Hand-over note after the customer visit

The customer builds pallet trucks and sells them by catalogue to small factories and warehouses. It wants a laser-guided low-lift pallet truck that people can also drive by hand, walking or riding. Its buyers can't justify a driver for every trip, but still need one for odd jobs. Volume is 200 a year.

**Work**
- 2,000 kg, centred 600 mm from the fork heels.
- Open-base pallets, 1,000 mm deep and 1,200 wide. Their openings are 100 mm high and run from 80 to 450 mm each side of centre.
- Lift at least 100 mm, within 5 s.
- 4 km/h with any load, 5 km/h empty; 3% ramps fully loaded. Braking distance on the level under 1 m.
- Ten hours per charge at 24 V, driving half the time and loaded for half of that. Charging by plug or unattended at a dock.

**Place**
- Dry indoor concrete, with joints up to 5 mm high.
- Driving itself: at most 2.1 m long, 1.1 m wide and 2.5 m high. Mass up to 700 kg, for the customers' service lifts.
- It must keep its bearings with people up to 1.9 m tall standing around it.

**People**
- Rider of 150 kg, who may lean on a side guard with 400 N and pull the steering handle with 400 N.
- A 1,000 N push against the rear end must do no damage.
- ISO 3691-4 for driverless trucks.

**Money and workshop**
- Works cost up to 26,000 euros; all tooling together up to 100,000 euros.
- The customer is a steel fabricator. Its laser cuts plate up to 25 mm, and it has no foundry. Plastics are bought in.

**Design reasoning**

**1. What the load does to the truck**

I take 600 kg for the truck, so 2,600 kg rolls. With 2% rolling resistance, a 3% ramp needs 2,600 × 9.81 × 0.05 = 1,275 N. With 1,410 mm between bogies and drive wheel, the payload puts 19.6 × 1,069/1,410 = 14.9 kN on the fork ends. With the truck's own weight, that is about 8 kN per fork.

**2. Two frames, so that only the load rises**

- The forks and a battery box form the lift frame. A drive frame carries the wheel, hydraulics, electronics and rider, and stays at one height.
- Raising everything on one frame would also lift the rider and the sensors. A mast would lengthen the truck and put the load on a cantilever.
- The battery rises too. In return, its 800 mm wide steel box ties the forks together.
- Links of 165 mm join the frames. At half lift the box stands 13 mm off the hood, so curved shields and side strips close that seam to fingers.

**3. One ram, and rods through the forks**

- One 50 mm ram lifts load, lift frame and battery: about 2,230 × 9.81 = 21.9 kN, or 111 bar. At 130 bar it gives 25.5 kN.
- A pump of 3.6 l/min moves it at 30.6 mm/s, so the 116 mm to the switch take 3.8 s.
- Separate rams at the fork ends would need flow matching to stay level. Instead, two cranks push rods that swing the roller levers down. A 60 × 5 mm tube joins the cranks against off-centre loads.
- Each rod carries 8 kN × 168/32 = 42 kN. Over 895 mm, a 30 mm steel rod buckles at 103 kN; a 25 mm rod would buckle at 50 kN, too close.
- Lever, rod head and the cranks' joint to the lift frame take this force on chromed pins in greased, hardened bushes; a heavy rod end joins each rod to its crank. The crank lugs, top links and bogies have PTFE-lined bushes.

**4. Forks that fit a 100 mm opening**

- The forks are 6 mm S355 channels, 160 mm wide, with their tops at 85 mm. With conduits and heel gussets they fill 164 to 346 mm each side of centre.
- Doublers of 10 mm line them from lever to heel. I estimate 135 MPa there, and 220 MPa at the notch for the lever pin's set screw; both are still to be tested.
- The noses have skids. Entry rollers would allow bottom boards, but the brief asks for open bases only.

**5. Grip without lifting the castors**

- One steered drive wheel, 230 × 75 mm, stands between two castors. Two driven wheels would need a second drive unit, which the cost aim argues against.
- Springs stiff enough for the loaded truck would lift the empty one off its castors. So two springs of 1.1 kN and the unit's weight give 2.9 kN, and a 22 mm plunger on the lift oil adds up to 4.3 kN. The wheel carries about 3.4 kN empty and 7.2 kN loaded.
- This settles hydraulics against an electric screw: the same oil presses the wheel down and reports the load.
- Traction: the ramp needs 1,275 × 0.115 = 147 N m, or 155 with a rider aboard. The bought 1.5 kW unit gives 145 N m continuously and 400 at peak, enough for short ramps.
- Steering: scrubbing on the spot at 0.6 friction takes about 0.6 × 7,200 × 0.075/4 = 81 N m. A 50:1 reducer and 84:18 gears give 230 N m, through a sealed slewing bearing.

**6. A brake that knows the load**

- The brake has stages of 4 and 10 N m at the motor. Through 25.9:1 they give 3.15 kN at the floor together, and 0.9 kN from the first alone. A first stage of 6 N m would give 1.35 kN, too close to tipping the empty truck with a rider aboard if it all reached the floor.
- Above about 400 kg both act at once. There the load adds 400 × 9.81 × 1.1 = 4.3 kN m against tipping; full braking brings 3.15 kN m with the centre of gravity 1 m up. Below that, the second waits until the truck stands, because full braking could tip an empty truck with a rider aboard.

**7. A driver who is sometimes there**

- A fixed platform would add 385 mm to the driverless truck, so it folds. The guard arms fold too, and switches confirm both before automatic driving.
- The guard arms are 30 × 3 mm tube. A sideways push of 400 N, 459 mm from the pivot, gives about 184 N m at the root, or 117 MPa.
- The platform's two 15 mm arms see about 60 MPa with the rider at the middle of the outer edge. On a corner, the nearer arm sees about 170 MPa.
- Each arm turns between two 8 mm cheeks. In a single one, its pin would tilt: it takes about 7 kN, and the nearer one about 20 kN with the rider on a corner. The inner cheek passes under the platform's folding neck, where 50 mm of its height is left. Half of 20 kN gives 10,000 × 65/3,390 = 192 MPa there, so it is S355. It reaches down into the corner scanners' view; the middle scanner looks under it.
- The tiller's 25 mm spindle, bored 12 mm, sees 400 × 510/1,450 = 141 MPa. Its 12 mm fold pin sees about the same.

**8. Seeing over heads and near the floor**

- The navigation lidar's window starts at 2,172 mm, on a 50 mm square pole. Below 1.9 m, standing people would block it.
- Three low safety scanners and a rubber edge watch the drive end. A safety controller stops the drives through two channels.

**9. Where the tooling money goes**

- An injection tool for the hood would take most of the budget. Hood, lid and hatches are therefore thermoformed ABS with draft; hood and hatches also have floating screw holes.
- Injection tools are kept for small pieces: tiller head, shroud, screen case and arm cap. Holes across the draw are drilled afterwards where that saves slides.
- The frames are laser-cut plate up to 25 mm, welded in fixtures, so castings aren't needed.

**10. Power and leads**

- Two 12.8 V, 160 Ah batteries hold 4.1 kWh.
- Leads run inside the pole, tiller and fork conduits. Free loops take up lift, steering and suspension travel. Hoses feed the ram and load cylinder, and a third returns overflow before the ram can bottom.

**Making**
- Plates and brackets: laser-cut, bent where needed. Aligned bores are finished after welding.
- Pins, hubs and rods: turned; sliding surfaces ground.
- Steering gears: turned and hobbed from 42CrMo4.
- Bumper and guard arms: bent tube.
- Bought: drive unit, steering motor, slewing bearing, cylinders, power pack, wheels, batteries, controllers and sensors.

**Assembly and service**
1. Weld and paint both frames; press in bushes.
2. Fit castors, hinge and bulkhead electronics, then the drive unit on its carrier.
3. Build levers, bogies, rods and cranks into the forks.
4. Pin the frames together with shims.
5. Add power pack, panel, bumper, scanners, platform, tiller and pole.
6. Lower in the batteries; fit lid, hood, arms, cap and hatches.

For service, each hatch comes off with two screws. With the forks raised, a load roller drops out once its axle's two spring pins and the axle are pushed out.

**Check against the brief**

| Target | Verdict |
|---|---|
| 2,000 kg at 600 mm | Ram at 111 of 130 bar, but the pivots' friction has to be added before release; fork strength to be tested |
| Pallets | Met: 85 mm high in 100, and 164 to 346 mm from centre in 80 to 450. The heel gussets stop a pallet about 76 mm before the box, so the tips stand out about 50 mm beyond it |
| Lift | Met: 116 mm in 3.8 s |
| Speed, 3% ramp | Speeds met: the wheel's 93 and 115 rpm give 4 km/h loaded and 5 empty; the ramp uses slightly more than continuous torque, so heating is to be tested |
| Braking | Missed: 1.18 m by calculation, empty with a rider, and 1.03 m just below 400 kg. The first stage must be stronger, as shown below, and then be tested. Just above 400 kg, full braking may slide the wheel, so grip there is to be tested too; if it slides, the second stage must be weaker. Fully loaded, it needs a friction of 3.15/7.2 = 0.44 |
| Ten hours | About 360 W on average gives 11 h; to be tested |
| Charging | Socket and dock contacts provided; docking to be tested |
| Floor joints | Clearance met: lowest fixed edge 9 mm up. Rolling over them is to be tested. Starting fully loaded with the front rollers against a 5 mm edge is missed: it takes 8 × 20/37.5 = 4.3 kN, and the drive's peak is 400/0.115 = 3.5 kN. In automatic driving, the computer must back off and cross the joint rolling, which isn't in the model yet: that takes 8,000 × 0.005 = 40 J, and at 0.3 m/s the loaded truck holds 117 J. By hand it stays open: the drive needs 490 N m at peak, or the customer must be asked whether drivers may do the same |
| Size | Met: 1,913 mm long at half lift, 976 wide, 2,238 high |
| Mass | About 600 kg; to be weighed |
| View over people | Met: 2,172 mm |
| Rider, guard, handle | Guard and the handle's steel parts met by the stresses above, 117 and 141 of S355's 355 MPa; the handle's plastic head is to be tested. The platform's arms and inner hinge cheeks hold too; the hinge with the rider on a corner is to be tested |
| Rear push | To be tested. The bumper bar stays under 40 MPa, but one 5 mm strap taking the whole push would see 1,000 × 22.5/104 = 216 MPa, close to yield; if the test bends one, the straps must be thicker |
| ISO 3691-4 | Missed driving forks first: the fork tips have plain sensors, no safety scanner. Scanners must watch that way over the load's full width, past a carried pallet too; forks and pallet would hide part of it from a single one. Where they fit is still open, and may cost length. The rest is to be tested |
| Works cost, tooling | Not costed; formed covers, welded plate and one drive unit serve them. Both must be worked out for 200 a year before release |

The empty truck comes closest to tipping when it brakes platform first with a rider. With a first brake stage of 6 N m, I estimate 1.55 kN m against 1.7 holding it down. The rider's weight brings 150 × 9.81 × 0.455 = 0.67 of that, and braking 0.88. The stage of 4 N m, or 0.9 kN, takes a third off the braking's share, which leaves about 1.26 kN m, but stops too late. Through 25.9:1, the motor's 7 kg rotor, 89 mm across, counts as 350 kg more, so truck and rider need 1,100 × 1.39²/(2 × 900) = 1.18 m. As the rotor takes its share of the braking, 6 N m would put only 1.35 × 750/1,100 = 0.92 kN on the floor and stop them in 0.79 m, plus the brake's delay. The first stage must become that, once tipping is recalculated. This needs an early test.

The model that follows still lacks the scanners for driving forks first, the stronger brake stage and a way to start fully loaded against a floor joint, and that holds up its release.

design.py (build123d, millimetres) builds the pieces and their assembly, and ends with product, the parts list, where each made piece names the folder of its shop programs. Its other words: bodies: what moves as one, the first standing still; joins: how the copies of a body hold; joints: a tree, each at 0 in the pose drawn; stops: copies that meet at the end of a range; loops: pins that close a linkage; couples: gears, screws, belts and cables; followers: pushed along until they touch; rolls: how it runs on the floor; springs: their two ends; cables: drawn only; order: each copy with the way it comes from, and how far; show: about six seconds of the product at work; along: threaded on before the wire is fixed; carries: the load of its use; yearly: how many are made in a year; spec: the ratings, loads, sizes and flows of such a product; drives: what moves each axis; tools: tool points with their payload; unit: two parts of one bought reducer or screw. Part 1 of 7:

FILE: design.py
"""Laser-guided low-lift pallet truck for 2,000 kg, with tiller, folding platform and guard arms."""
import math
from functools import cache

from build123d import *

# x runs from the fork tips to the platform and is 0 at the seam between battery box and hood. Points in a side view are (x, z).

# Plate thicknesses and hole sizes
SHEET, WALL, PLATE, SLAB, HEAVY, LUG_T, LINK_T = 3, 6, 8, 10, 12, 15, 25
CLEAR = {3: 3.4, 4: 4.5, 5: 5.5, 6: 6.6, 8: 9, 10: 11}
PITCH = {3: 0.5, 4: 0.7, 5: 0.8, 6: 1, 8: 1.25, 10: 1.5, 12: 1.75, 16: 2}
PIN, PIN_SEAT, PLAY, SIDE_PLAY = 20, 23, 0.05, 0.5  # pivots run in wrapped bushes 20 x 23, seats H7
EYE_R = 22
CLIP = {12: (11.5, 1), 20: (19, 1.2), 22: (21, 1.2), 25: (23.9, 1.2)}  # DIN 471: groove, ring
SENSOR_D, SENSOR_L, SENSOR_GAP = 12, 45, 2  # M12 x 1 sensors that reach 4 mm, set by their thread
SENSOR_HOLE, SENSOR_NUT_T = 12.5, 4  # for a switch between two nuts

# Forks, 680 across, for 1000 x 1200 pallets with an open base: the noses have skids, and no entry rollers for bottom boards
FORK_Y, FORK_W, FORK_TOP, FORK_LOW, FORK_TIP, FORK_R = 260, 160, 85, 30, -1350, 9
NOSE_SEAM, NOSE_BEND, NOSE_ANGLE, NOSE_END = (-996, 45), -1275, 8, -1344
CHEEK_X, CHEEK_LOW, DOUBLER_TOP = (-1105, -845), 9, 70
SKID_X, PLUG_WELD, NOSE_HOLES = -966, (-1045, 61, 18), (-1317, -1295, -1202)  # the middle holes stand clear of the bend
WINDOW_X, WINDOW_W, SLOT_X, SLOT = (-1268, -1035), 106, (-965, -903), (30, 84)
CONDUIT, CONDUIT_WALL, CONDUIT_Z, CONDUIT_END = 16, 1.5, 53, -1322
ROLLER_D, ROLLER_W, ROLLER_PITCH = 85, 75, 108
BEARING_W, ROLLER_SPACER, ROLLER_SHIM_T = 14, (25, 2), 0.5  # a tube keeps the inner rings apart; the roller floats 0.5 each way
AXLE_D, AXLE_PIN = 19.98, (4, 35)  # g6, a slip fit: the outer rings turn under the load. Two spring pins hold it

# Lift linkage
STROKE = 120
# The upper switch stops the pump short of the stroke. Should the pump run on, the piston opens an overflow to the tank before it meets
# the gland: the ram never bottoms, and the load cylinder sees no more pressure than the load on the forks makes.
LIFT_TRIP, RAM_OVERFLOW, RAM_STROKE = 116, 126, 130
LINK_SPAN = (-152, -RAM_STROKE / 2)  # from a pivot on the drive frame to its partner on the lift frame
GAP_X = 40  # pins in the gap between the frames
CRANK_AT = (GAP_X, 155)
HEEL_AT = (CRANK_AT[0] + LINK_SPAN[0], CRANK_AT[1] + LINK_SPAN[1])
PUSH_AT = (HEEL_AT[0] + 21, HEEL_AT[1] - 29)
LEVER_AT = (-997, 29)
HEAD_AT = (LEVER_AT[0] + 11, LEVER_AT[1] + 32)
BOGIE_AT = (-1165, ROLLER_D / 2)
TUBE_AT, TUBE_D, TUBE_WALL, TUBE_EYE_R = (-40, 100), 60, 5, 38  # joins both cranks: 55 MPa and 0.6 degrees of twist with 2,000 kg set 100 off centre
TOP_LINK_Y, TOP_LINK_END = 320, (GAP_X, 700)
TOP_LINK_AT = (TOP_LINK_END[0] - LINK_SPAN[0], TOP_LINK_END[1] - LINK_SPAN[1])
RAM_FOOT, RAM_HEAD, RAM_D, RAM_BORE, RAM_ROD = (GAP_X, 320), (GAP_X, 620), 60, 50, 35
RAM_PISTON, RAM_GLAND, RAM_PORT = (56, 84), 245, 62  # from the foot
ROD_D, ROD_THREAD, ROD_THREAD_L, ROD_END_L, ROD_ENGAGE, ROD_HEAD, ROD_HEAD_TAIL = 30, 20, 50, 77, 28, (50, 30), 28
# Laden, a rod pushes with up to 43 kN. Its three pivots have hard-chromed pins in greased, hardened steel bushes, which bear 150 MPa.
# With the pins' bending, the bushes' edges see up to 110 MPa at the lever, 130 at the rod's head and 115 at the heel.
LEVER_PIN, LEVER_SEAT, ROD_PIN, ROD_SEAT, PLATED_PLAY = 25, 28, 22, 25, 0.08  # the heel's pin is as thick as the rod's; the chrome takes half of the play
LEVER_HUB_D, LONG_BUSH, DIMPLE, LEVER_SCREW_FLAT, SCREW_NOTCH_R = 34, 30, (4, 1.8), 23, 10
LEVER_EYE_R, LEVER_EYE_L = LEVER_AT[1] - CHEEK_LOW, 24  # the lever's eye ends level with the fork's cheeks
LEVER_RANGE, HUB_RELIEF_D = 48, LEVER_HUB_D + 2  # the lever's swing over the ram's whole stroke; the rod's head is relieved for the hub at both its ends
GREASE_BOSS, HEEL_NIPPLE_ANGLE = (14, 7), 220
# Grease nipples, DIN 71412 A
GREASE_NIPPLE_D = 6  # thread, major diameter
GREASE_NIPPLE_DEEP = 5.5  # length of the thread
GREASE_NIPPLE_AF = 7  # hexagon, across flats
GREASE_NIPPLE_BODY = 3  # height of the hexagon
GREASE_NIPPLE_ANGLE = 0  # the head's lean from the thread's axis
GREASE_NIPPLE_Z = 3  # height at which the head's axis leaves the thread's
GREASE_NIPPLE_OUT = 0  # along the head's axis to its foot
GREASE_NIPPLE_HEAD = 6.5  # diameter of the head's bead, which the coupler grips
LIFT_RAIL_Y, LIFT_SENSOR_X, LIFT_SLOT, LIFT_FLAG_Y, LIFT_FLAG_Z, LIFT_FLAG_REACH = 330, 25, 40, 350, (440, 470), 50  # both switches read one flag from the side
LIFT_SENSOR_Z = (LIFT_FLAG_Z[0] + 8, LIFT_FLAG_Z[1] + LIFT_TRIP)
LINK_PLAY, LEVER_PLAY, END_FLOAT = 1.5, 1, 3  # room for plate, weld and paint: beside a link, inside a lever, between a pin's circlips
SHIM_T, PIN_SHIM_T, LEVER_SHIM_T = 1, END_FLOAT / 2, 2  # shims, picked at assembly, take up what is left of that room
CLEVIS_IN = LINK_T / 2 + LINK_PLAY
CLEVIS_OUT = CLEVIS_IN + LUG_T
CRANK_OUT = CLEVIS_IN + LINK_T
HEEL_IN = CRANK_OUT + LINK_PLAY
BOGIE_IN = ROLLER_W / 2 + 1
LEVER_IN = BOGIE_IN + SLAB + LEVER_PLAY
LEVER_OUT = LEVER_IN + HEAVY
DOUBLER_IN = FORK_W / 2 - WALL - SLAB
ROD_L = PUSH_AT[0] - HEAD_AT[0] - (ROD_END_L - ROD_ENGAGE) - ROD_HEAD_TAIL

# Battery box
HALF_W, BOX_BACK, BOX_FRONT, BOX_FLOOR, BOX_SEAM, BOX_TOP = 400, -224, -3, 170, 160, 800
FORK_END = BOX_BACK + SLAB
# At half lift the box has swung 13 away from the hood. No finger gets into that seam: on top, shields that are bent to the links' arc
# stay 3 to 6 from the hood's rim; at the sides, the hood laps over the box's tongues; at the skirt, strips close it from inside.
TONGUE_X, TONGUE_Z, SEAM_STRIP_X = 14, (290, 740), (-25, 22)
SHIELD_T, SHIELD_FOOT, SHIELD_HALF_W, SHOULDER_SHIELD_Y = 2, 15, 375, 385
PORT_AT, PORT_PLATE, PORT_HOLE, PORT_SCREWS = (-109, 738), (96, 118), (45, 48), (80, 77)
LID_SHOULDER, LID_TOP, LID_RIDGE_X, LID_HALF_W, LID_SCREW = (868, 888), (884, 916), -54, 378, (-195, 850)
BATTERY, BATTERY_HANDLES, BATTERY_PAD = (190, 300, 330), 150, (120, 40, 6.5)  # rubber pads wedge each battery between the walls, and against its post
BATTERY_Y = (SLAB + BATTERY[1]) / 2 + BATTERY_PAD[2]
HOLD_BAR, HOLD_X, HOLD_POST_D, HOLD_TAP = (24, 8), 14, 20, 18
HOLD_POST_Y = BATTERY_Y + (BATTERY[1] + HOLD_POST_D) / 2
BATTERY_POLE, POLE_H, FUSE_STUDS, FUSE_H = (45, 100), 12, (-30, -62), 40
BATTERY_X = (BOX_BACK + SLAB + BOX_FRONT - PLATE) / 2
BATTERY_TOP = BOX_FLOOR + PLATE + BATTERY[2]
ISOLATOR_AT, ISOLATOR_D, ISOLATOR_SCREWS, ISOLATOR_DEPTH = (BATTERY_X + BATTERY_POLE[0] + sum(FUSE_STUDS) / 2, 700), 52, (64, 64), 48  # on the far side, over the fuses
ISOLATOR_STUDS = (FUSE_STUDS[0] - FUSE_STUDS[1], 36)
PALLET_SENSOR_Z, BOX_CABLE_WAY = 125, (-130, 700)

# Drive frame
FRONT_X, SKIRT_LOW, SKIRT_TOP, SKIRT_R = 403, 33, 282, 60
LIGHT_Z, LIGHT_REACH = (238, 251), 66  # past each end of the corner
BULK_X, BULK_T, BULK_LOW, TOP_Z, TOP_BACK, TOP_HALF_W = 83, 20, 40, 898, 8, 110
BULK_FACE = BULK_X + BULK_T
SIDE_Y, SIDE_TOP, SIDE_FRONT = 357, 805, 352
CASTOR_AT, CASTOR_H, CASTOR_D, CASTOR_TRAIL, CASTOR_HOLES, CASTOR_EDGE = (310, 285), 155, 100, 30, (80, 60), 215  # as near to the rider as they can swivel
BACKING_X, BACKING_Z = FRONT_X - WALL - LUG_T, (CASTOR_H - 3, SKIRT_TOP - 4)  # takes the platform's moment
POWER_WAY, HOSE_WAYS, FORK_WAY, LIFT_WAY = (-225, 690), ((250, 405), (250, 502)), (130, 215), (272, 548)  # ways in the bulkhead, (y, z)
FUSE_WINDOW, OIL_WINDOW, BRAKE_WINDOW = (245, 305, 462, 722), (150, 310, 290, 370), (150, 305, 620, 712)  # in the side walls, behind the hatches

# Drive unit, steering and suspension
STEER_X, WHEEL_D, WHEEL_W, WHEEL_BOLTS, LAY_Y = 245, 230, 75, 80, 70
GEAR_Z, GEAR_W, MODULE, GEAR_TEETH, PINION_TEETH, BACKLASH = 280, 24, 3, 84, 18, 0.2
PINION_Y, PINION_BORE, KEY = MODULE * (GEAR_TEETH + PINION_TEETH) / 2, 20, 6
RING_BORE, RING_SPLIT, RING_D, RING_H, INNER_BOLTS, OUTER_BOLTS = 160, 206, 250, 22, 182, 228
RING_PILOT, RING_DOWEL = GEAR_W + 10, 8  # the motor's flange centres gear and inner ring; two dowels set the outer ring to the pinion
CARRIER_Z, CARRIER_T, GEARMOTOR_HOLES = 330, 20, 60
CARRIER_TOP = CARRIER_Z + CARRIER_T
MOTOR_D, MOTOR_TOP, BRAKE_TOP, ENCODER_TOP, CENTRE_SENSOR_Z = 150, 520, 565, 600, 380
FIRST_STAGE, SECOND_STAGE, STEER_REDUCER = 3.6, 7.2, 50
GUIDE_D, GUIDE_SEAT, GUIDE_Y, GUIDE_BLOCK, GUIDE_SCREWS, GUIDE_TAP, TRAVEL = 30, 34, 165, (50, 90, 40), 64, 22, 10
SEAT_PAD, PRELOAD_TAP = (100, 36, 5), 46  # the four pads are milled in one plane after welding
GUIDE_X = BULK_FACE + SEAT_PAD[2] + GUIDE_BLOCK[0] / 2
BOSS_D, BOSS_H, BOSS_PIN_Z = 50, 35, 20
SPRING_WIRE, SPRING_D, SPRING_COILS, SPRING_FREE, SPRING_L = 7, 48, 13, 220, 180
BLOCK_Z = (CARRIER_Z - TRAVEL - GUIDE_BLOCK[2], CARRIER_TOP + BOSS_H + SPRING_L)
GUIDE_LOW, GUIDE_TOP = BLOCK_Z[0] - TRAVEL, BLOCK_Z[1] + GUIDE_BLOCK[2] + TRAVEL
GUIDE_L = GUIDE_TOP - GUIDE_LOW
# The wheel's load rises with the payload. Springs and the unit's weight give 2.9 kN; the load cylinder shares the ram's oil and adds
# 0.5 kN empty (12 bar) and 4.3 kN with 2,000 kg (112 bar). That is 3.4 of the drive end's 4.7 kN, and 7.2 of 9; the castors keep the rest.
LOAD_BLOCK, LOAD_Z, LOAD_PLUNGER, LOAD_PLUNGER_L, LOAD_SCREWS, LOAD_PORT_H = (40, 70, 70), 365, 22, 57, 46, 10
LOAD_X = BULK_FACE + LOAD_BLOCK[0] / 2

# Hood and what it carries
SKIN, DRAFT, HATCH_DRAFT = 3, 1.1, 3  # wall; draft of mouldings and in hollow tools, and over a raised tool
SLOPE, CORE_SLOPE = math.tan(math.radians(DRAFT)), 0.01
SLEEVE_D, FLOAT_HOLE, FLOAT_WASHER, HOOD_BOSS_D = 8, 13, (20, 6.4, 1.5), 25  # steel sleeves take the screws' force; hood and hatches float 2.5 each way under the washers
HATCH_SLEEVE = 2 * SKIN + 0.3  # longer than hood and hatch are thick, however the sheet forms
HOOD_LOW, HOOD_TOP, HOOD_FRONT, HOOD_KNEE, HOOD_BROW, HOOD_SIDE, HOOD_LEAN = 283, 918, 401, 655, 328, 394, 0.02
HOOD_CORNER_R, HOOD_EDGE_R, HOOD_KNEE_R = 40, 18, 150
# Each side of the hood is a hatch on two screws and two magnets: the near one covers the fuses, the far one the oil tank and the way to the brake.
RELIEF_SIDE, RELIEF_TOP, RELIEF_FRONT, RELIEF_BROW, RELIEF_R = 406, 887, 320, 247, 7
HOOD_RETURN, HATCH_FOOT, HATCH_EAR_R, HATCH_GAP = 15, 6, 12, 3  # the hood reaches under the hatch, whose foot and ears lie on it; gap round the charging plate
OPENING_BROW = (260, 840)  # under the hatch the hood's edge falls toward the front, so that the router's chuck clears it
MAGNETS, MAGNET_D, STRIKER = ((122, 330), (122, 690)), 25, (32, 1)
NOTCH_W, NOTCH_LOW = 148, 812
HOOD_LAP, LAP_TOP, HOOD_RIM = -7, 879, 4  # back edge of the hatches, up to that height, and of the roof
HOOD_SCREWS, ROOF_SCREW = ((293, 790), (338, 393)), (89, 219)
STOP_AT, GAUGE_AT, GAUGE = (163, -135), (153, -216), (64, 86, 12)  # (x, y); the stop button takes a 22.3 hole
MODE_AT, RESET_AT = (163, 135), (153, 216)  # behind the tiller
CHARGE_AT, CHARGE_PLATE, CHARGE_SCREWS, CONTACTS, CONTACT_HEAD = (208, 381), (140, 134, 18), 104, (29, 90), (16, 5)
CHARGE_STANDOFF, CHARGE_SINK, CONTACT_PIN, CONTACT_SOCKET = 36, 6, 8, (22, 27, 26)  # socket: across, high, reach of its lead

# Electrics
PANEL_X, PANEL_T, PANEL_Y, PANEL_Z, PANEL_FLANGE, PANEL_SCREWS = 204, 6, -125, (364, 610), 150, (410, 500, 590)
PACK_AT, PACK_SCREWS = (265, 292, 405), 82
PACK_PORTS = (-42, 0, 35)  # ram, load cylinder, overflow
GAUGE_PORT, GAUGE_MOUTH, PRESSURE_SENSOR = (13.16, 1.337, 12), (35, -60, 0), (22, 55)  # G1/4 behind the check valve: thread, pitch, length
BOARD, BOARD_HOLES, BOARD_AT, STANDOFF = (100, 70, 1.6), (90, 60), (205, 700), 10
# Cased units: middle (y, z), case (width, height, depth), holes (across, up)
ON_PANEL = {"Traction controller": ((-242, 432), (190, 130, 60), (172, 112)), "Steering controller": ((-281, 558), (120, 90, 60), (104, 74)),
            "Main contactor": ((-177, 553), (76, 70, 60), (62, 0))}
ON_BULKHEAD = {"Computer": ((0, 805), (190, 100, 50), (174, 84)), "Safety controller": ((200, 795), (170, 90, 60), (156, 0)),
               "Converter": ((-205, 815), (130, 80, 40), (116, 0)), "Sounder": ((-90, 670), (70, 50, 30), (58, 0)),
               "Charge contactor": ((-290, 320), (76, 70, 60), (62, 0)), "Buffer": ((30, 680), (110, 70, 60), (96, 0))}
# The fuses stand on end, outside the near side wall: middle (x, z)
ON_WALL = {"Main fuse": ((222, 690), (96, 32, 24), (82, 0)), "Control fuse": ((222, 602), (72, 32, 24), (58, 0)), "Branch fuses": ((222, 504), (116, 32, 24), (102, 0))}
CASED = {**ON_PANEL, **ON_BULKHEAD, **ON_WALL}
FOOT_T, STUD_D, STUD_H, STUD_PITCH = 4, 13, 8, 26
BOARD_PLUGS = {"valve": (-30, 26), "pump": (-10, 26), "sounder": (10, 26), "lights": (30, 26), "supply": (-42, 0), "bus": (42, 0),
               "lift": (-28, -26), "platform": (-5, -26), "forks": (23, -26)}

# Bumper and low scanners
BUMPER, BUMPER_WALL, BUMPER_LOW, BUMPER_X, BUMPER_START, BUMPER_R = (40, 25), 2, 37, 485, 125, 125
EDGE_T, EDGE_NOSE_R, EDGE_CAP = 45, 6, 45  # the edge reaches x = 550, 15 past all that is folded, and trips within 6
BUMPER_Y = HALF_W + SHEET + BUMPER[0] / 2
STRAP_W, STRAP_T, STRAP_TOP, STRAP_SCREW_Z, STRAP_Y, STRAP_X = 25, 5, 91, 81, (123, 323), 195
TAB_X, TAB_Z, TAB_SCREWS = (33, 77), (35, 95), ((52, 48), (52, 80))
HOLDER, HOLDER_SCREWS_Z, HOLDER_SIDE_X, CORNER_SCANNER_Z, FRONT_SCANNER_Z = (52, 83, 43), (6.5, 36.5), (22, 42), 134, 108
SCANNER_W, PLUG_WAY = 75, 20  # shims fill the holder's room beside the scanner, whose M12 plug passes through holder and skirt
SCANNER_SHIM_T = (HOLDER[1] - SCANNER_W) / 2 - SHEET
VISOR_REACH, VISOR_HALF_W, VISOR_TIP = 118, 42, (-3, 88)

# Platform
PLATFORM_X, PLATFORM_HALF_W, TREAD_Z, PLATFORM_R, RIM_T, RIM_LOW = (535, 935), 236, 238, 75, 5, (192, 202)
MAT_T, GROOVES, GROOVE_PITCH, GROOVE = 6, 10, 35, (400, 7, 2)
RIDER_T, RIDER_WAY = 2, (-65, 135)  # a switching mat under the tread senses the rider
DECK_LOW = TREAD_Z - MAT_T - RIDER_T - SHEET
HINGE_AT, HINGE_IN, HINGE_Z, HINGE_SCREWS = (502, 200), 137, (156, 279), ((95, 180), (95, 250))  # pivot
HINGE_NOSE = HINGE_AT[0] - (TREAD_Z - HINGE_AT[1])
HINGE_LEG = (105, 108)  # inner edge and foot of the hinge back's legs, which carry the inner cheeks and end above the front scanner's window
HINGE_COVER_LOW, HINGE_COVER_T = 215, 2
NECK = ((466, 265), (533, 233))
STRUT_FOOT, STRUT_HEAD, STRUT_STROKE, PLATFORM_SENSOR = (526, 168), (655, 212), 60, (-128, HINGE_AT[1])
FLAG_X = FRONT_X + PLATE + 1 + SENSOR_GAP  # the arm's tail covers the switch while the platform is down
FOLDED_SENSOR, FOLDED_TAB_Y, FOLDED_FLAG_Y, FOLDED_GAP, FOLDED_WAY = (452, 146), 74, 107, 2, (47, 140)  # folded right up, a flag stands square before this one; the inner cheek, 7 away, is past its reach of 4
SET_SCREW = (455, -128)  # only takes up the lowered platform's rattle; the rider's weight bears on the hinge's top plate

# Guard arms
ARM_AT, ARM_D, ARM_WALL, ARM_BEND_R, ARM_Y, ARM_KNEE_Y, ARM_RISE, ARM_REACH = (385, 868), 30, 3, 60, 292, 203, 114, 495
ARM_FIT = ARM_D + 2 * PLAY
ARM_LUG_T, ARM_LUG_Y, DISC_T, DISC_R, DISC_LAND_R, DISC_STOP_R, DISC_FLAT = 20, (3, 50), 20, 32, 38, 48, 35
# Raised or folded, a spring holds each arm's disc on a steel pin. The arm turns only while a hand pushes its knee inward.
DETENT_H, DETENT_GAP, LATCH_D, LATCH_R, LATCH_DEPTH = 36, 0.5, 10, 27, 6
ARM_OVERTRAVEL = 1.5  # degrees past each latch hole, 1 mm at the stop, so that the pin always finds its hole
LATCH_WIRE, LATCH_SPRING_D, LATCH_COILS, LATCH_FREE, LATCH_L = 3, 39, 3, 40, 32  # 47 to 88 N
COLLAR, SPIGOT = (40, 6), (23.6, 20)
DISC_Y, ARM_GAP = ARM_LUG_Y[1] - DISC_T, ARM_LUG_Y[1] - ARM_LUG_Y[0] - ARM_LUG_T
LATCH_TRAVEL = ARM_GAP - DISC_T
JOURNAL_Y, COLLAR_Y = LATCH_TRAVEL + 0.5, ARM_LUG_Y[1] + ARM_LUG_T + LATCH_L
PAD_START, PAD_T = 220, 42  # from the pivot
CAP_R, CAP_SPACER, CAP_LOW, CAP_SCREW, CAP_GAP = 55, 45, 768, (363, 828), 3
CAP_INSIDE = ARM_LUG_Y[1] + ARM_LUG_T + CAP_SPACER + 0.1

# Tiller, about its own axis
DECK_X, DECK_W, DECK_SCREWS = (146, 318), 144, ((160, 58), (268, 58))
DECK_Z = TOP_Z + SLAB
HOUSING_D, HOUSING_H, HOUSING_SCREWS, SPINDLE_D, SPINDLE_BORE, SPINDLE_LOW = 70, 60, 58, 25, 12, 818
TURN_STOP_R, TURN_STOP_D, TURN_STOP_L, TILLER_TURN = 44, 14, 20, 70  # the upright head clears the pole; by wire, 70 turns the wheel by 90
BASE_Z, FOLD_Z, FOLD_PIN, FOLD_STOP_X, ANCHOR, STEM_PIN = 924, 1010, 12, -30, (12, 998), (-6, 1246)
STEM, STEM_Z, STEM_SCREWS = (40, 50), (1055, 1390), ((12, 1266), (12, 1378))  # the tube runs up through the head to the throttle
STEM_PAD, STEM_SLEEVE, STEM_WASHER = (40, 18), (7, 5.3), (15, 5.3, 1)
HEAD_RIBS, RIB_T = ((150, 1279), (80, 1341)), 1.8  # (reach, z): they cradle the tube in both shells
FOLD_CAM_R, FOLD_SWITCH, FOLD_SWITCH_AT, FOLD_SWITCH_SCREWS = 38, (40, 8), (-23, 967), (-13, 7)
FORK_IN = STEM[1] / 2 - SHEET + SIDE_PLAY
FORK_OUT = FORK_IN + PLATE
SHROUD_SPACER, SHROUD_SLOT, SHROUD_TOP, SHROUD_SCREW = 20, 35, 1054, (-22, 945)
SHROUD_CREASE, SHROUD_LEAN = 990, 0.08  # above the crease, the sides lean in
SHROUD_INSIDE = FORK_IN + PLATE + SHROUD_SPACER + 0.1
HEAD_HALF_W, HEAD_FACE, HEAD_LOW, HEAD_TOP = 38, {-1: -27, 1: 31}, 1238, 1470
GRIP_D, GRIP_AT, THROTTLE_W, KEY_TRAVEL, HORN_Z, BELLY_X, BELLY_Z = 32, (14, 1418), 37, 1.5, 1426, 5.5, 1463.5
THROTTLE_SCREWS = 40
BELLY_HINGE, BELLY_PIN, BELLY_GAP, BELLY_SWING, BELLY_RIB_Y, KEY_STEM = (-41, 1476.5), 3, 2.5, 2.2, 32, 13.5  # the flap moves its switch by 1.8
ROCKER, ROCKER_AT, ROCKER_X, ROCKER_LEAD = (14, 28, 12), (18, 1432), -53.5, (14, 1444)  # lift and lower, under each thumb
GRIP_LOOP = ((178, 1405, 42), (194, 1352, 45), (154, 1276, 50), (26, 1260, 0))  # corners (y, z, radius)
SHELL_SCREWS, COVER_SCREWS, TAPPING_HOLE, SCREW_FLOOR = ((128, 1301), (20, 1453)), {1: ((24, 1325), (24, 1385)), -1: ((30.5, 1295), (30.5, 1349))}, 3.4, 4
GRIP_END, THROTTLE_SEAT = HEAD_HALF_W + THROTTLE_W + 5, 12
THROTTLE_REACH = HEAD_HALF_W + 1 + THROTTLE_SEAT

# Pole, screen and sensor head
POLE, POLE_X, POLE_TOP, FOOT_X, FOOT_SCREWS = 50, 84, 1960, (5, 143), ((22, 55), (126, 55))
SCREEN_X, SCREEN_Z, SCREEN_CASE, SCREEN_BEZEL, SCREEN_GLASS = (124, 172), 1596, (240, 180), (204, 164), (162, 122)
SCREEN_SCREWS, CASE_SLEEVE, PANEL_PC_SCREWS = (218, 90), (8, 4.5, 5), (100, 100)  # the case's screws stand proud on sleeves
BEAM, BEAM_WALL, BEAM_X, BEAM_SCREWS, BEAM_CLIP = (70, 30), 4, (13, 219), ((28, 22), (112, 22)), (194, 4)
HEAD_X, HEAD_PLATE, LEVEL_Z, LEVEL_T = 68, 150, 2035, 5
ROOF_Z, ROOF_T, ROOF_RIM, ROOF_SLOPE, ROOF_SEAT, ROOF_HOLLOW, ROOF_HOLLOW_X = 2215, 20, 3, 30, 14, 72, 63
STUDS, POSTS, POST_D, POST_TAP = ((13, -63), (133, -45), (133, 45)), ((41, -56), (85, 56)), 10, 12
LIDAR_X, LIDAR, LIDAR_SCREWS, LIDAR_WINDOW = 66, (92, 96, 132), (60, 76), (66, 58, 44)
GUARD_X, GUARD_HALF_W, ANTENNA_Z, HEAD_WAY = (63, 126), 66, 2124, (68, 0)
ANTENNA_WAY = (12, 54)
CAMERA, CAMERA_TILT, CAMERA_BEND, CAMERA_SCREWS = (42, 80, 22), 20, 238, ((160, 0), (195, 0))
BEAM_TOP = POLE_TOP + BEAM[1]
LEVEL_TOP = LEVEL_Z + LEVEL_T

X, Y, Z = Vector(1, 0, 0), Vector(0, 1, 0), Vector(0, 0, 1)
LOW = (Align.CENTER, Align.CENTER, Align.MIN)
SIDES = (-1, 1)  # near, far
CUT = Mode.SUBTRACT


# ---------------------------------------------------------------- sketches and features
def rounded_path(corners, closed):
    """Lines through the corners (point, radius), joined by arcs."""
    runs = []
    for k, (here, r) in enumerate(corners):
        if not r:
            runs.append((here, None, here))
            continue
        back, on = (corners[k - 1][0] - here).normalized(), (corners[(k + 1) % len(corners)][0] - here).normalized()
        half = math.radians(back.get_angle(on)) / 2
        runs.append((here + back * (r / math.tan(half)), here + (back + on).normalized() * (r / math.sin(half) - r), here + on * (r / math.tan(half))))
    return joined(runs, closed)


def joined(runs, closed):
    edges = []
    for k, (start, middle, end) in enumerate(runs):
        if middle is not None:
            edges.append(Edge.make_three_point_arc(start, middle, end))
        following = runs[(k + 1) % len(runs)][0]
        if (closed or k < len(runs) - 1) and (following - end).length > 1e-6:
            edges.append(Edge.make_line(end, following))
    return Wire(edges)


def outline(*corners):
    """A face through corners (x, y) or (x, y, radius)."""
    face = Face(rounded_path([(Vector(c[0], c[1]), c[2] if len(c) > 2 else 0) for c in corners], True))
    return face if face.normal_at().Z > 0 else -face


def rect(x0, x1, y0, y1, r=0):
    return outline((x0, y0, r), (x1, y0, r), (x1, y1, r), (x0, y1, r))


def oblong(w, h, r=0, at=(0, 0)):
    return rect(at[0] - w / 2, at[0] + w / 2, at[1] - h / 2, at[1] + h / 2, r)


def mirrored(*corners):
    """A face that is symmetric about its y axis, from the corners on its right."""
    return outline(*corners, *[(-c[0], *c[1:]) for c in reversed(corners)])


def belt(*circles):
    """The face that a belt encloses, laid anticlockwise round circles (x, y, radius)."""
    ways = [math.atan2(b[1] - a[1], b[0] - a[0]) - math.acos((a[2] - b[2]) / math.dist(a[:2], b[:2])) for a, b in zip(circles, circles[1:] + circles[:1])]
    runs = []
    for k, (x, y, r) in enumerate(circles):
        turn = (ways[k] - ways[k - 1]) % math.tau
        start, middle, end = (Vector(x + r * math.cos(a), y + r * math.sin(a)) for a in (ways[k - 1], ways[k - 1] + turn / 2, ways[k]))
        runs.append((start, middle if r else None, end))
    return Face(joined(runs, True))


def beside(points, by):
    """The points of an open line, moved to its left."""
    points = [Vector(*p[:2]) for p in points]
    lefts = [Z.cross((b - a).normalized()) for a, b in zip(points, points[1:])]
    pairs = zip(lefts[:1] + lefts, lefts + lefts[-1:])
    return [tuple(p + (a + b) * (by / (1 + a.dot(b))))[:2] for p, (a, b) in zip(points, pairs)]


def strip(points, t, r):
    """The section of a bent strip: its middle line, thickness and inner radius."""
    turns = [0, *[(b[0] - a[0]) * (c[1] - b[1]) - (b[1] - a[1]) * (c[0] - b[0]) for a, b, c in zip(points, points[1:], points[2:])], 0]
    left, right = ([(*p, turn and (r if turn * hand > 0 else r + t)) for p, turn in zip(beside(points, hand * t / 2), turns)] for hand in (1, -1))
    return outline(*right, *reversed(left))


def level(z):
    """Sketch (x, y), thickness upward."""
    return Plane.XY.offset(z)


def side(y):
    """Sketch (x, z), thickness from y toward the near side."""
    return Plane.XZ.offset(-y)


def cross(x):
    """Sketch (y, z), thickness toward the platform."""
    return Plane.YZ.offset(x)


def grid(w, h, at=(0, 0)):
    return [(at[0] + i * w / 2, at[1] + j * h / 2) for i in SIDES for j in (SIDES if h else (0,))]


def ring(d, count, start=0, at=(0, 0)):
    return [(at[0] + d / 2 * math.cos(a), at[1] + d / 2 * math.sin(a)) for a in (math.radians(start + 360 * k / count) for k in range(count))]


def across(*spots, axis=1):
    """Each spot and its mirror image."""
    return [tuple(s * c if k == axis else c for k, c in enumerate(p)) for p in spots for s in SIDES]


def drill(d, spots, depth=60, on=Plane.XY, mode=CUT):
    """Holes (or, added, round bosses) from a plane, along its normal."""
    with Locations(*[on.location * Pos(*p) for p in spots]):
        Cylinder(d / 2, depth, align=LOW, mode=mode)


def tapped(d, spots, depth, on=Plane.XY):
    """Blind threads, drilled two pitches deeper."""
    drill(d, spots, depth, on)
    drill(round(d - PITCH[d], 1), spots, depth + 2 * PITCH[d], on)


def boss(d, z0, z1, spots=((0, 0),), on=Plane.XY, mode=Mode.ADD):
    drill(d, spots, z1 - z0, on.offset(z0), mode)


def post(d, spots, depth, on, mode=Mode.ADD, widens=1):
    """Moulded bosses or pockets, d across at the plane, that widen along its normal."""
    with Locations(*[on.location * Pos(*p) for p in spots]):
        Cone(d / 2, d / 2 + widens * CORE_SLOPE * depth, depth, align=LOW, mode=mode)


def cored(d, spots, depth, on):
    """Moulded holes, d across at their mouth."""
    post(d, spots, depth, on, CUT, -1)


def facing(x, s):
    """Sketch (s y, z), thickness along s x."""
    return Plane((x, 0, 0), Y * s, X * s)


def turned(*profile):
    """A half section (radius, z), to be revolved about z."""
    return Plane.XZ * outline(*profile)


def sleeve(d, bore, length, edge=0.5):
    """The half section of a round piece with chamfered ends."""
    r, b = d / 2, bore / 2
    inside = [(b + edge, length), (b, length - edge), (b, edge), (b + edge, 0)] if bore else [(0, length), (0, 0)]
    return turned((r - edge, 0), (r, edge), (r, length - edge), (r - edge, length), *inside)


def teeth(count):
    """The outline of an involute spur gear, 20 degrees, with a tooth on +x."""
    pitch, angle = MODULE * count / 2, math.radians(20)
    base, tip, root = pitch * math.cos(angle), pitch + MODULE, pitch - 1.25 * MODULE
    involute = lambda a: math.tan(a) - a
    half = lambda r: (math.pi * MODULE - BACKLASH) / (4 * pitch) + involute(angle) - involute(math.acos(min(base / r, 1)))
    at = lambda r, a: Vector(r * math.cos(a), r * math.sin(a))
    foot, step, edges = max(base, root), math.tau / count, []
    for a in (k * step for k in range(count)):
        for hand in SIDES:
            edges.append(Edge.make_three_point_arc(*(at(r, a + hand * half(r)) for r in (foot, pitch, tip))))
            if foot > root:
                edges.append(Edge.make_line(*(at(r, a + hand * half(foot)) for r in (root, foot))))
        edges.append(Edge.make_three_point_arc(at(tip, a - half(tip)), at(tip, a), at(tip, a + half(tip))))
        edges.append(Edge.make_three_point_arc(at(root, a + half(foot)), at(root, a + step / 2), at(root, a + step - half(foot))))
    return Face(Wire.combine(edges)[0])


# ---------------------------------------------------------------- lift frame
def make_fork():
    half, under = FORK_W / 2, FORK_TOP - WALL
    seam, step = NOSE_SEAM
    relief = half - WALL - FORK_R - WALL / 2
    channel = [(-half + WALL / 2, CHEEK_LOW), (-half + WALL / 2, under + WALL / 2), (half - WALL / 2, under + WALL / 2), (half - WALL / 2, CHEEK_LOW)]
    top = [(FORK_TIP, half, 8), (seam - WALL, half), (seam - WALL, relief), (seam, relief)]
    with BuildPart() as fork:
        extrude(cross(CHEEK_X[0]) * strip(channel, WALL, FORK_R), FORK_END - CHEEK_X[0])
        extrude(side(0) * rect(CHEEK_X[0], seam, step, FORK_TOP), FORK_W, both=True, mode=CUT)  # the nose plates take this place
        extrude(side(0) * rect(SKID_X, FORK_END, 0, FORK_LOW), FORK_W, both=True, mode=CUT)  # the skid plates are butt-welded to the cheeks
        extrude(level(under) * outline(*top, *[(c[0], -c[1], *c[2:]) for c in reversed(top)]), WALL)
        extrude(level(under) * rect(*WINDOW_X, -WINDOW_W / 2, WINDOW_W / 2, 6), WALL, mode=CUT)
        for x in SLOT_X:
            extrude(level(under) * oblong(*SLOT, 4, (x, 0)), WALL, mode=CUT)
        drill(LEVER_PIN + 2, [LEVER_AT], FORK_W, side(half))  # way for the reamer, the lever pin and a drift
    return fork.part


def make_skid_plate():
    with BuildPart() as plate:
        extrude(outline((SKID_X, CHEEK_LOW), (-950, CHEEK_LOW), (-866, 20), (CHEEK_X[1], FORK_LOW - 1), (SKID_X, FORK_LOW - 1)), WALL)
    return plate.part


def nose_plate(hand, inner):
    y, turn = hand * (FORK_W - WALL) / 2, math.radians(NOSE_ANGLE)
    way = Vector(math.cos(turn), hand * math.sin(turn), 0)
    reach = (NOSE_BEND - NOSE_END) / math.cos(turn)
    slant = Plane((NOSE_BEND, y, 0), way, way.cross(Z))
    with BuildPart() as nose:
        extrude(level(CHEEK_LOW) * strip([(NOSE_SEAM[0] - 1, y), (NOSE_BEND, y), (NOSE_END, y - reach * way.Y)], WALL, FORK_R), FORK_TOP - WALL - CHEEK_LOW)
        extrude(side(0) * rect(CHEEK_X[0] - 1, NOSE_SEAM[0], 0, NOSE_SEAM[1] + 1), FORK_W, both=True, mode=CUT)
        extrude(slant * outline((-reach, 40), (-reach + 14, 23), (-6, CHEEK_LOW), (-reach - 5, 0)), WALL, both=True, mode=CUT)  # entry ramp
        if inner:  # fixing holes for a pallet sensor, above and below the conduit
            rows = (CONDUIT_Z - CONDUIT, CONDUIT_Z + CONDUIT)
            drill(WALL, [(x - NOSE_BEND, z) for x in NOSE_HOLES[:2] for z in rows], 2 * WALL, slant.offset(-WALL))
            drill(WALL, [(NOSE_HOLES[2], z) for z in rows], 2 * WALL, side(y + WALL))
        else:
            drill(PLUG_WELD[2], [PLUG_WELD[:2]], 2 * WALL, side(y + WALL))  # plug weld to the doubler
    return nose.part


def make_near_nose_plate():
    return nose_plate(-1, False)


def make_far_nose_plate():
    return nose_plate(1, False)


def make_near_inner_plate():
    return nose_plate(1, True)


def make_far_inner_plate():
    return nose_plate(-1, True)


def make_tip_plate():
    with BuildPart() as plate:
        extrude(rect(-DOUBLER_IN, DOUBLER_IN, 42, FORK_TOP - WALL), WALL)
    return plate.part


def make_doubler():
    nose, low, front = CHEEK_X[0] + 25, FORK_LOW + 2, BOX_FRONT - PLATE
    heel = [(FORK_END + 28, low, 20), (HEEL_AT[0] - 23, HEEL_AT[1] + 25, 30), (front, BOX_FLOOR - 20), (front, BOX_FLOOR), (FORK_END, BOX_FLOOR), (FORK_END, DOUBLER_TOP)]
    with BuildPart() as plate:  # lines the fork's side from the lever to the heel, and rises there to the box's floor
        extrude(outline((nose, CHEEK_LOW + 8, 6), (-1010, CHEEK_LOW), (-950, CHEEK_LOW), (CHEEK_X[1] - 20, low), *heel, (nose, DOUBLER_TOP, 6)), SLAB)
        drill(LEVER_PIN, [LEVER_AT])
        extrude(Pos(*LEVER_AT) * Rot(0, 0, -45) * rect(LEVER_SCREW_FLAT, 3 * LEVER_SCREW_FLAT, -2 * SCREW_NOTCH_R, SCREW_NOTCH_R + 3, SCREW_NOTCH_R), SLAB, mode=CUT)
        drill(5, [(0, 0)], LEVER_SCREW_FLAT, Plane((*LEVER_AT, SLAB / 2), z_dir=X - Y))  # set screw of the lever pin, aslant on its unloaded side
    return plate.part


def box_tube(w, h, wall):
    return oblong(w, h, 1.5 * wall) - oblong(w - 2 * wall, h - 2 * wall, 0.5 * wall)


def make_conduit():
    with BuildPart() as tube:
        extrude(box_tube(CONDUIT, CONDUIT, CONDUIT_WALL), BOX_BACK - CONDUIT_END)
    return tube.part


def make_heel_gusset():
    with BuildPart() as plate:
        extrude(outline((BOX_BACK - 90, 56), (BOX_BACK, 56), (BOX_BACK, 165), (BOX_BACK - 64, 140, 20)), WALL)
        extrude(outline((BOX_BACK - 62, 88, 4), (BOX_BACK - 20, 88, 4), (BOX_BACK - 20, 122, 4), (BOX_BACK - 54, 110, 4)), WALL, mode=CUT)
    return plate.part


def make_box_back():
    with BuildPart() as plate:
        extrude(rect(PLATE - HALF_W, HALF_W - PLATE, FORK_LOW, BOX_TOP), SLAB)
        for s in SIDES:
            extrude(rect(s * FORK_Y - FORK_W / 2 - 0.3, s * FORK_Y + FORK_W / 2 + 0.3, 0, FORK_TOP, FORK_R + WALL), SLAB, mode=CUT)
        drill(9, across((FORK_Y - (FORK_W + CONDUIT) / 2 - 2, CONDUIT_Z), axis=0))
        drill(SENSOR_D, [(0, PALLET_SENSOR_Z)])
    return plate.part


def make_box_front():
    with BuildPart() as plate:
        extrude(rect(PLATE - HALF_W, HALF_W - PLATE, BOX_FLOOR, BOX_TOP), PLATE)
        drill(60, [BOX_CABLE_WAY])
    return plate.part


def make_box_floor():
    with BuildPart() as plate:
        extrude(rect(BOX_BACK + SLAB, BOX_FRONT - PLATE, PLATE - HALF_W, HALF_W - PLATE), PLATE)
    return plate.part


def make_box_rib():
    with BuildPart() as plate:  # leads the ram's force into both walls
        extrude(rect(BOX_BACK + SLAB, BOX_FRONT - PLATE, BOX_FLOOR + PLATE, BOX_TOP - 60), SLAB)
        drill(70, [(BATTERY_X, 590)])
        extrude(oblong(2 * HOLD_X + HOLD_BAR[0] + 4, HOLD_BAR[1] + 2, 1, (BATTERY_X, BATTERY_TOP + HOLD_BAR[1] / 2 - 1)), SLAB, mode=CUT)  # the battery bars hook in here
    return plate.part


def make_battery_post():
    with BuildPart() as bar:  # with the rib, it guides a battery down to its place
        Cylinder(HOLD_POST_D / 2, BATTERY[2], align=LOW)
        tapped(8, [(0, 0)], HOLD_TAP, -level(BATTERY[2]))
    return bar.part


def make_battery_bar():
    w, t = HOLD_BAR
    with BuildPart() as bar:
        extrude(rect(-w / 2, w / 2, -SLAB / 2 - 3, HOLD_POST_Y + 14, 3), t)
        drill(CLEAR[8], [(0, HOLD_POST_Y)])
    return bar.part


def swing(lift):
    """How far the box stands off at that lift."""
    return math.sqrt(math.hypot(*LINK_SPAN) ** 2 - (lift + LINK_SPAN[1]) ** 2) + LINK_SPAN[0]


def shield(width):
    """Follows the path of an edge of the hood, which stands at z = 0 while the forks are down"""
    x = BOX_FRONT + SHIELD_T / 2
    line = [(x, -RAM_STROKE - SHIELD_FOOT), *[(x + swing(lift), -lift) for lift in (RAM_STROKE, RAM_STROKE * 2 / 3, RAM_STROKE / 3, SKIN)]]
    with BuildPart() as sheet:
        extrude(side(0) * strip(line, SHIELD_T, SHIELD_T), width / 2, both=True)
    return sheet.part


def make_seam_shield():
    return shield(2 * SHIELD_HALF_W)


def make_shoulder_shield():
    return shield(HALF_W - SHOULDER_SHIELD_Y)


def make_seam_strip():
    (back, front), low, step = SEAM_STRIP_X, SKIRT_LOW + 7, BOX_FLOOR - 2
    with BuildPart() as plate:
        extrude(outline((back, low), (front, low, 5), (front, TONGUE_Z[0], 5), (BOX_FRONT, TONGUE_Z[0]), (BOX_FRONT, step), (back, step)), SHEET)
    return plate.part


def make_box_sill():
    with BuildPart() as plate:
        extrude(outline((BOX_BACK, FORK_LOW), (-27, FORK_LOW), (-16, 39), (BOX_FRONT, 39), (BOX_FRONT, BOX_SEAM), (BOX_BACK, BOX_SEAM)), PLATE)
    return plate.part


def box_side(port):
    with BuildPart() as plate:
        extrude(rect(BOX_BACK, BOX_FRONT, BOX_SEAM, BOX_TOP), PLATE)
        extrude(rect(BOX_FRONT - 20, TONGUE_X, *TONGUE_Z, 5), PLATE)
        if port:
            extrude(oblong(60, 56, 4, PORT_AT), PLATE, mode=CUT)
            drill(CLEAR[5], grid(*PORT_SCREWS, PORT_AT))
        else:
            drill(ISOLATOR_D, [ISOLATOR_AT])
            drill(CLEAR[5], grid(*ISOLATOR_SCREWS, ISOLATOR_AT))
    return plate.part


def make_near_box_side():
    return box_side(True)


def make_far_box_side():
    return box_side(False)


def make_port_plate():
    with BuildPart() as plate:
        extrude(oblong(*PORT_PLATE, 3), 2)
        extrude(oblong(*PORT_HOLE, 1), 2, mode=CUT)
        drill(CLEAR[5], grid(*PORT_SCREWS))
    return plate.part


def make_heel_lug():
    x, z = HEEL_AT
    with BuildPart() as lug:
        extrude(outline((FORK_END, z - 20), (x + 20, z - 20, 20), (x + 20, z + 20), (x + 50, BOX_FLOOR), (FORK_END, BOX_FLOOR)), LUG_T)
        drill(ROD_PIN, [HEEL_AT])
    return lug.part


def lug(reach, t, hole):
    """A welded eye: the pin at the origin, the foot at -reach."""
    with BuildPart() as eye:
        extrude(belt((-reach, 45, 0), (-reach, -45, 0), (0, 0, EYE_R)), t)
        drill(hole, [(0, 0)])
    return eye.part


def make_short_lug():
    return lug(GAP_X - BOX_FRONT, LUG_T, PIN)


def make_long_lug():
    return lug(TOP_LINK_AT[0] - BULK_FACE, LUG_T, PIN)


def make_crank_lug():
    return lug(BULK_X - GAP_X, LINK_T, PIN_SEAT)


def make_lift_flag():
    with BuildPart() as plate:  # long enough to face the switches while the box swings
        extrude(rect(BOX_FRONT, LIFT_FLAG_REACH, *LIFT_FLAG_Z), WALL)
    return plate.part

def make_lid_ear():
    with BuildPart() as ear:
        extrude(outline((-12, BOX_TOP - LID_SCREW[1] + 0.2), (12, BOX_TOP - LID_SCREW[1] + 0.2), (12, 9, 8), (-12, 9, 8)), WALL)
        drill(6, [(0, 0)])
    return ear.part


def drafted_side(y, s, slope_x, slope_z, z0):
    """The outside of a formed cover: y from the middle at (0, z0), drawing in along x and z."""
    return Plane((0, s * y, z0), z_dir=(slope_x, s, slope_z))


def creases(body):
    """The sharp hollow edges of a solid."""
    sides = lambda edge: [f.normal_at(edge @ 0.5) for f in body.faces() if edge in f.edges()]
    return [e for e in body.edges() if len(n := sides(e)) == 2 and n[0].get_angle(n[1]) > 20 and body.is_inside(e @ 0.5 + (n[0] - n[1]) * 0.3)]


def lid_body(wall, low):
    """The lid's outside, or with wall its inside, down to low."""
    lean = (low - BOX_TOP) * SLOPE
    edge = lambda x, z, s: (x - s * (z - BOX_TOP) * SLOPE, z)
    front, back = (BOX_FRONT - lean, low), (BOX_BACK + lean, low)
    tiers = [(HALF_W, [front, edge(BOX_FRONT, LID_SHOULDER[1], 1), edge(BOX_BACK, LID_SHOULDER[0], -1), back]),
             (LID_HALF_W, [front, edge(BOX_FRONT, LID_TOP[1], 1), (LID_RIDGE_X, LID_TOP[1]), edge(BOX_BACK, LID_TOP[0], -1), back])]
    with BuildPart() as lid:
        for half, profile in tiers:
            with BuildPart():
                inner = beside(profile, wall)
                extrude(side(0) * outline(inner[0], *[(*p, (60 if p[0] > -60 and p[0] < -40 else 7) - wall) for p in inner[1:-1]], inner[-1]), HALF_W + 5, both=True)
                for s in SIDES:
                    split(bisect_by=drafted_side(half - wall, s, 0, SLOPE, BOX_TOP), keep=Keep.BOTTOM)
                fillet([e for e in edges() if abs(e.center().Y) > 300 and e.center().Z > low + 1], 6 - wall)
        fillet([e for e in creases(lid.part) if e.length > 100], 3 + wall)
    return lid.part


def on_lid(s):
    return Plane((LID_SCREW[0], s * (HALF_W - SLOPE * (LID_SCREW[1] - BOX_TOP)), LID_SCREW[1]), (-s, 0, 0), (0, s, SLOPE))


def make_box_lid():
    outside, inside = lid_body(0, BOX_TOP - 10), lid_body(SKIN, BOX_TOP - 20)
    with BuildPart() as lid:
        add(outside)
        add(inside, mode=CUT)
        split(bisect_by=level(BOX_TOP + 0.2))
        for s in SIDES:
            drill(SLEEVE_D + 0.1, [(0, 0)], 10, on_lid(s).offset(-6))
    return lid.part


# ---------------------------------------------------------------- linkage
HEEL_NIPPLE = Plane((*HEEL_AT, LINK_T / 2), z_dir=X.rotate(Axis.Z, HEEL_NIPPLE_ANGLE))
HEEL_EYE_R = ROD_SEAT / 2 + 10


def make_crank_plate():
    with BuildPart() as plate:
        extrude(belt((*HEEL_AT, HEEL_EYE_R), (*PUSH_AT, 20), (*TUBE_AT, TUBE_EYE_R), (*CRANK_AT, EYE_R)), LINK_T)
        drill(PIN, [PUSH_AT, CRANK_AT])
        drill(ROD_SEAT, [HEEL_AT])
        drill(TUBE_D + 0.3, [TUBE_AT])
        drill(GREASE_NIPPLE_D, [(0, 0)], HEEL_EYE_R + 1, HEEL_NIPPLE)
    return plate.part


TUBE_REACH = FORK_Y + CRANK_OUT + 5


def make_torsion_tube():
    with BuildPart() as tube:
        Cylinder(TUBE_D / 2, 2 * TUBE_REACH, align=LOW)
        drill(TUBE_D - 2 * TUBE_WALL, [(0, 0)], 2 * TUBE_REACH)
    return tube.part


def make_top_link():
    with BuildPart() as link:
        extrude(belt((0, 0, EYE_R), (*LINK_SPAN, EYE_R)), LINK_T)
        drill(PIN_SEAT, [(0, 0), LINK_SPAN])
    return link.part


def make_push_rod():
    r, t, neck = ROD_D / 2, ROD_THREAD / 2, ROD_L - ROD_THREAD_L
    with BuildPart() as rod:  # M20 x 1.5 for the rod end
        revolve(turned((0, 0), (r, 0), (r, neck - 1), (r - 1, neck), (t - 1.2, neck), (t - 1.2, neck + 4), (t, neck + 4), (t, ROD_L - 1.2), (t - 1.2, ROD_L), (0, ROD_L)), Axis.Z)
    return rod.part


HUB_RELIEFS = [tuple((Vector(LEVER_AT) - Vector(HEAD_AT)).rotate(Axis.Z, swing))[:2] for swing in (0, LEVER_RANGE)]


def make_rod_head():
    w, h = ROD_HEAD
    with BuildPart() as head:
        extrude(rect(ROD_HEAD_TAIL - w, ROD_HEAD_TAIL, -h / 2, h / 2), 2 * (LEVER_IN - LEVER_PLAY))
        drill(ROD_SEAT, [(0, 0)], 2 * LEVER_IN)
        drill(HUB_RELIEF_D, HUB_RELIEFS, 2 * LEVER_IN)
        drill(GREASE_NIPPLE_D, [(0, LEVER_IN - LEVER_PLAY)], w, facing(0, -1))  # grease enters between the two bushes
    return head.part


def make_lever_arm():
    with BuildPart() as arm:
        extrude(belt(*[(*p, LEVER_EYE_R) for p in grid(LEVER_EYE_L, 0, LEVER_AT)], (*HEAD_AT, 15), (*BOGIE_AT, 19)), HEAVY)
        drill(PIN, [BOGIE_AT])
        drill(ROD_PIN, [HEAD_AT])
        drill(LEVER_SEAT, [LEVER_AT])
    return arm.part


def make_lever_hub():
    with BuildPart() as hub:
        Cylinder(LEVER_HUB_D / 2, 2 * LEVER_IN, align=LOW)
        drill(LEVER_SEAT, [(0, 0)], 2 * LEVER_IN)
        drill(GREASE_NIPPLE_D - 1, [(0, LEVER_IN)], LEVER_HUB_D, facing(0, -1))  # grease enters between the two bushes
    return hub.part


def make_grease_boss():
    with BuildPart() as disc:
        Cylinder(GREASE_BOSS[0] / 2, GREASE_BOSS[1], align=LOW)
        drill(GREASE_NIPPLE_D, [(0, 0)])
    return disc.part


def make_bogie_plate():
    with BuildPart() as plate:
        extrude(belt((-ROLLER_PITCH / 2, 0, 18), (0, 0, 22), (ROLLER_PITCH / 2, 0, 18), (0, 0, 22)), SLAB)
        drill(PIN, grid(ROLLER_PITCH, 0))
        drill(PIN_SEAT, [(0, 0)])
        drill(AXLE_PIN[0], grid(ROLLER_PITCH, 0, (0, SLAB / 2)), on=side(30))
    return plate.part


def make_roller_spacer():
    d, wall = ROLLER_SPACER
    with BuildPart() as tube:
        Cylinder(d / 2, ROLLER_W - 2 * BEARING_W, align=LOW)
        drill(d - 2 * wall, [(0, 0)])
    return tube.part


PIN_END, CLIP_PLAY = 4.5, 0.05


def pin(d, grip, play=PLAY):
    """A ground pin with a DIN 471 groove at each end of its grip; its middle is the origin."""
    groove, t = CLIP[d]
    with BuildPart() as shaft:
        revolve(Pos(0, 0, -grip / 2 - PIN_END) * sleeve(d - play, 0, grip + 2 * PIN_END, 1), Axis.Z)
        for z in (grip / 2, -grip / 2 - t - 0.1):
            revolve(turned((groove / 2, z), (d, z), (d, z + t + 0.1), (groove / 2, z + t + 0.1)), Axis.Z, mode=CUT)
    return shaft.part


GRIP = {**{name: 2 * half + END_FLOAT for name, half in (("link", CLEVIS_OUT), ("crank", CRANK_OUT), ("heel", HEEL_IN + LUG_T), ("bogie", LEVER_OUT), ("tiller", FORK_OUT))},
        "platform": LUG_T + 2 + 2 * PLATE + END_FLOAT}


def make_link_pin():
    return pin(PIN, GRIP["link"])


def make_crank_pin():
    return pin(PIN, GRIP["crank"])


def make_heel_pin():
    return pin(ROD_PIN, GRIP["heel"], PLATED_PLAY)


def make_bogie_pin():
    return pin(PIN, GRIP["bogie"])


def make_platform_pin():
    return pin(PIN, GRIP["platform"])


def make_tiller_pin():
    return pin(FOLD_PIN, GRIP["tiller"])


LEVER_PIN_REACH, LEVER_SCREW_Y, ROD_PIN_SEAT = FORK_W / 2 - SIDE_PLAY, DOUBLER_IN + SLAB / 2, ROD_PIN + 0.03


def make_lever_pin():
    with BuildPart() as shaft:  # stands still in the doublers; with its set screws out, it is driven out from either side
        revolve(sleeve(LEVER_PIN - PLATED_PLAY, 0, 2 * LEVER_PIN_REACH, 1), Axis.Z)
        drill(DIMPLE[0], grid(2 * LEVER_SCREW_Y, 0), DIMPLE[1], Plane((0, LEVER_PIN / 2, LEVER_PIN_REACH), Z, -Y))
    return shaft.part


def make_rod_pin():
    with BuildPart() as shaft:  # its last end is pressed into the lever's near arm, and is driven out from the far one
        revolve(sleeve(ROD_PIN - PLATED_PLAY, 0, 2 * LEVER_OUT, 1), Axis.Z)
        revolve(Pos(0, 0, 2 * LEVER_OUT - HEAVY) * sleeve(ROD_PIN_SEAT, 0, HEAVY, 1), Axis.Z)
    return shaft.part
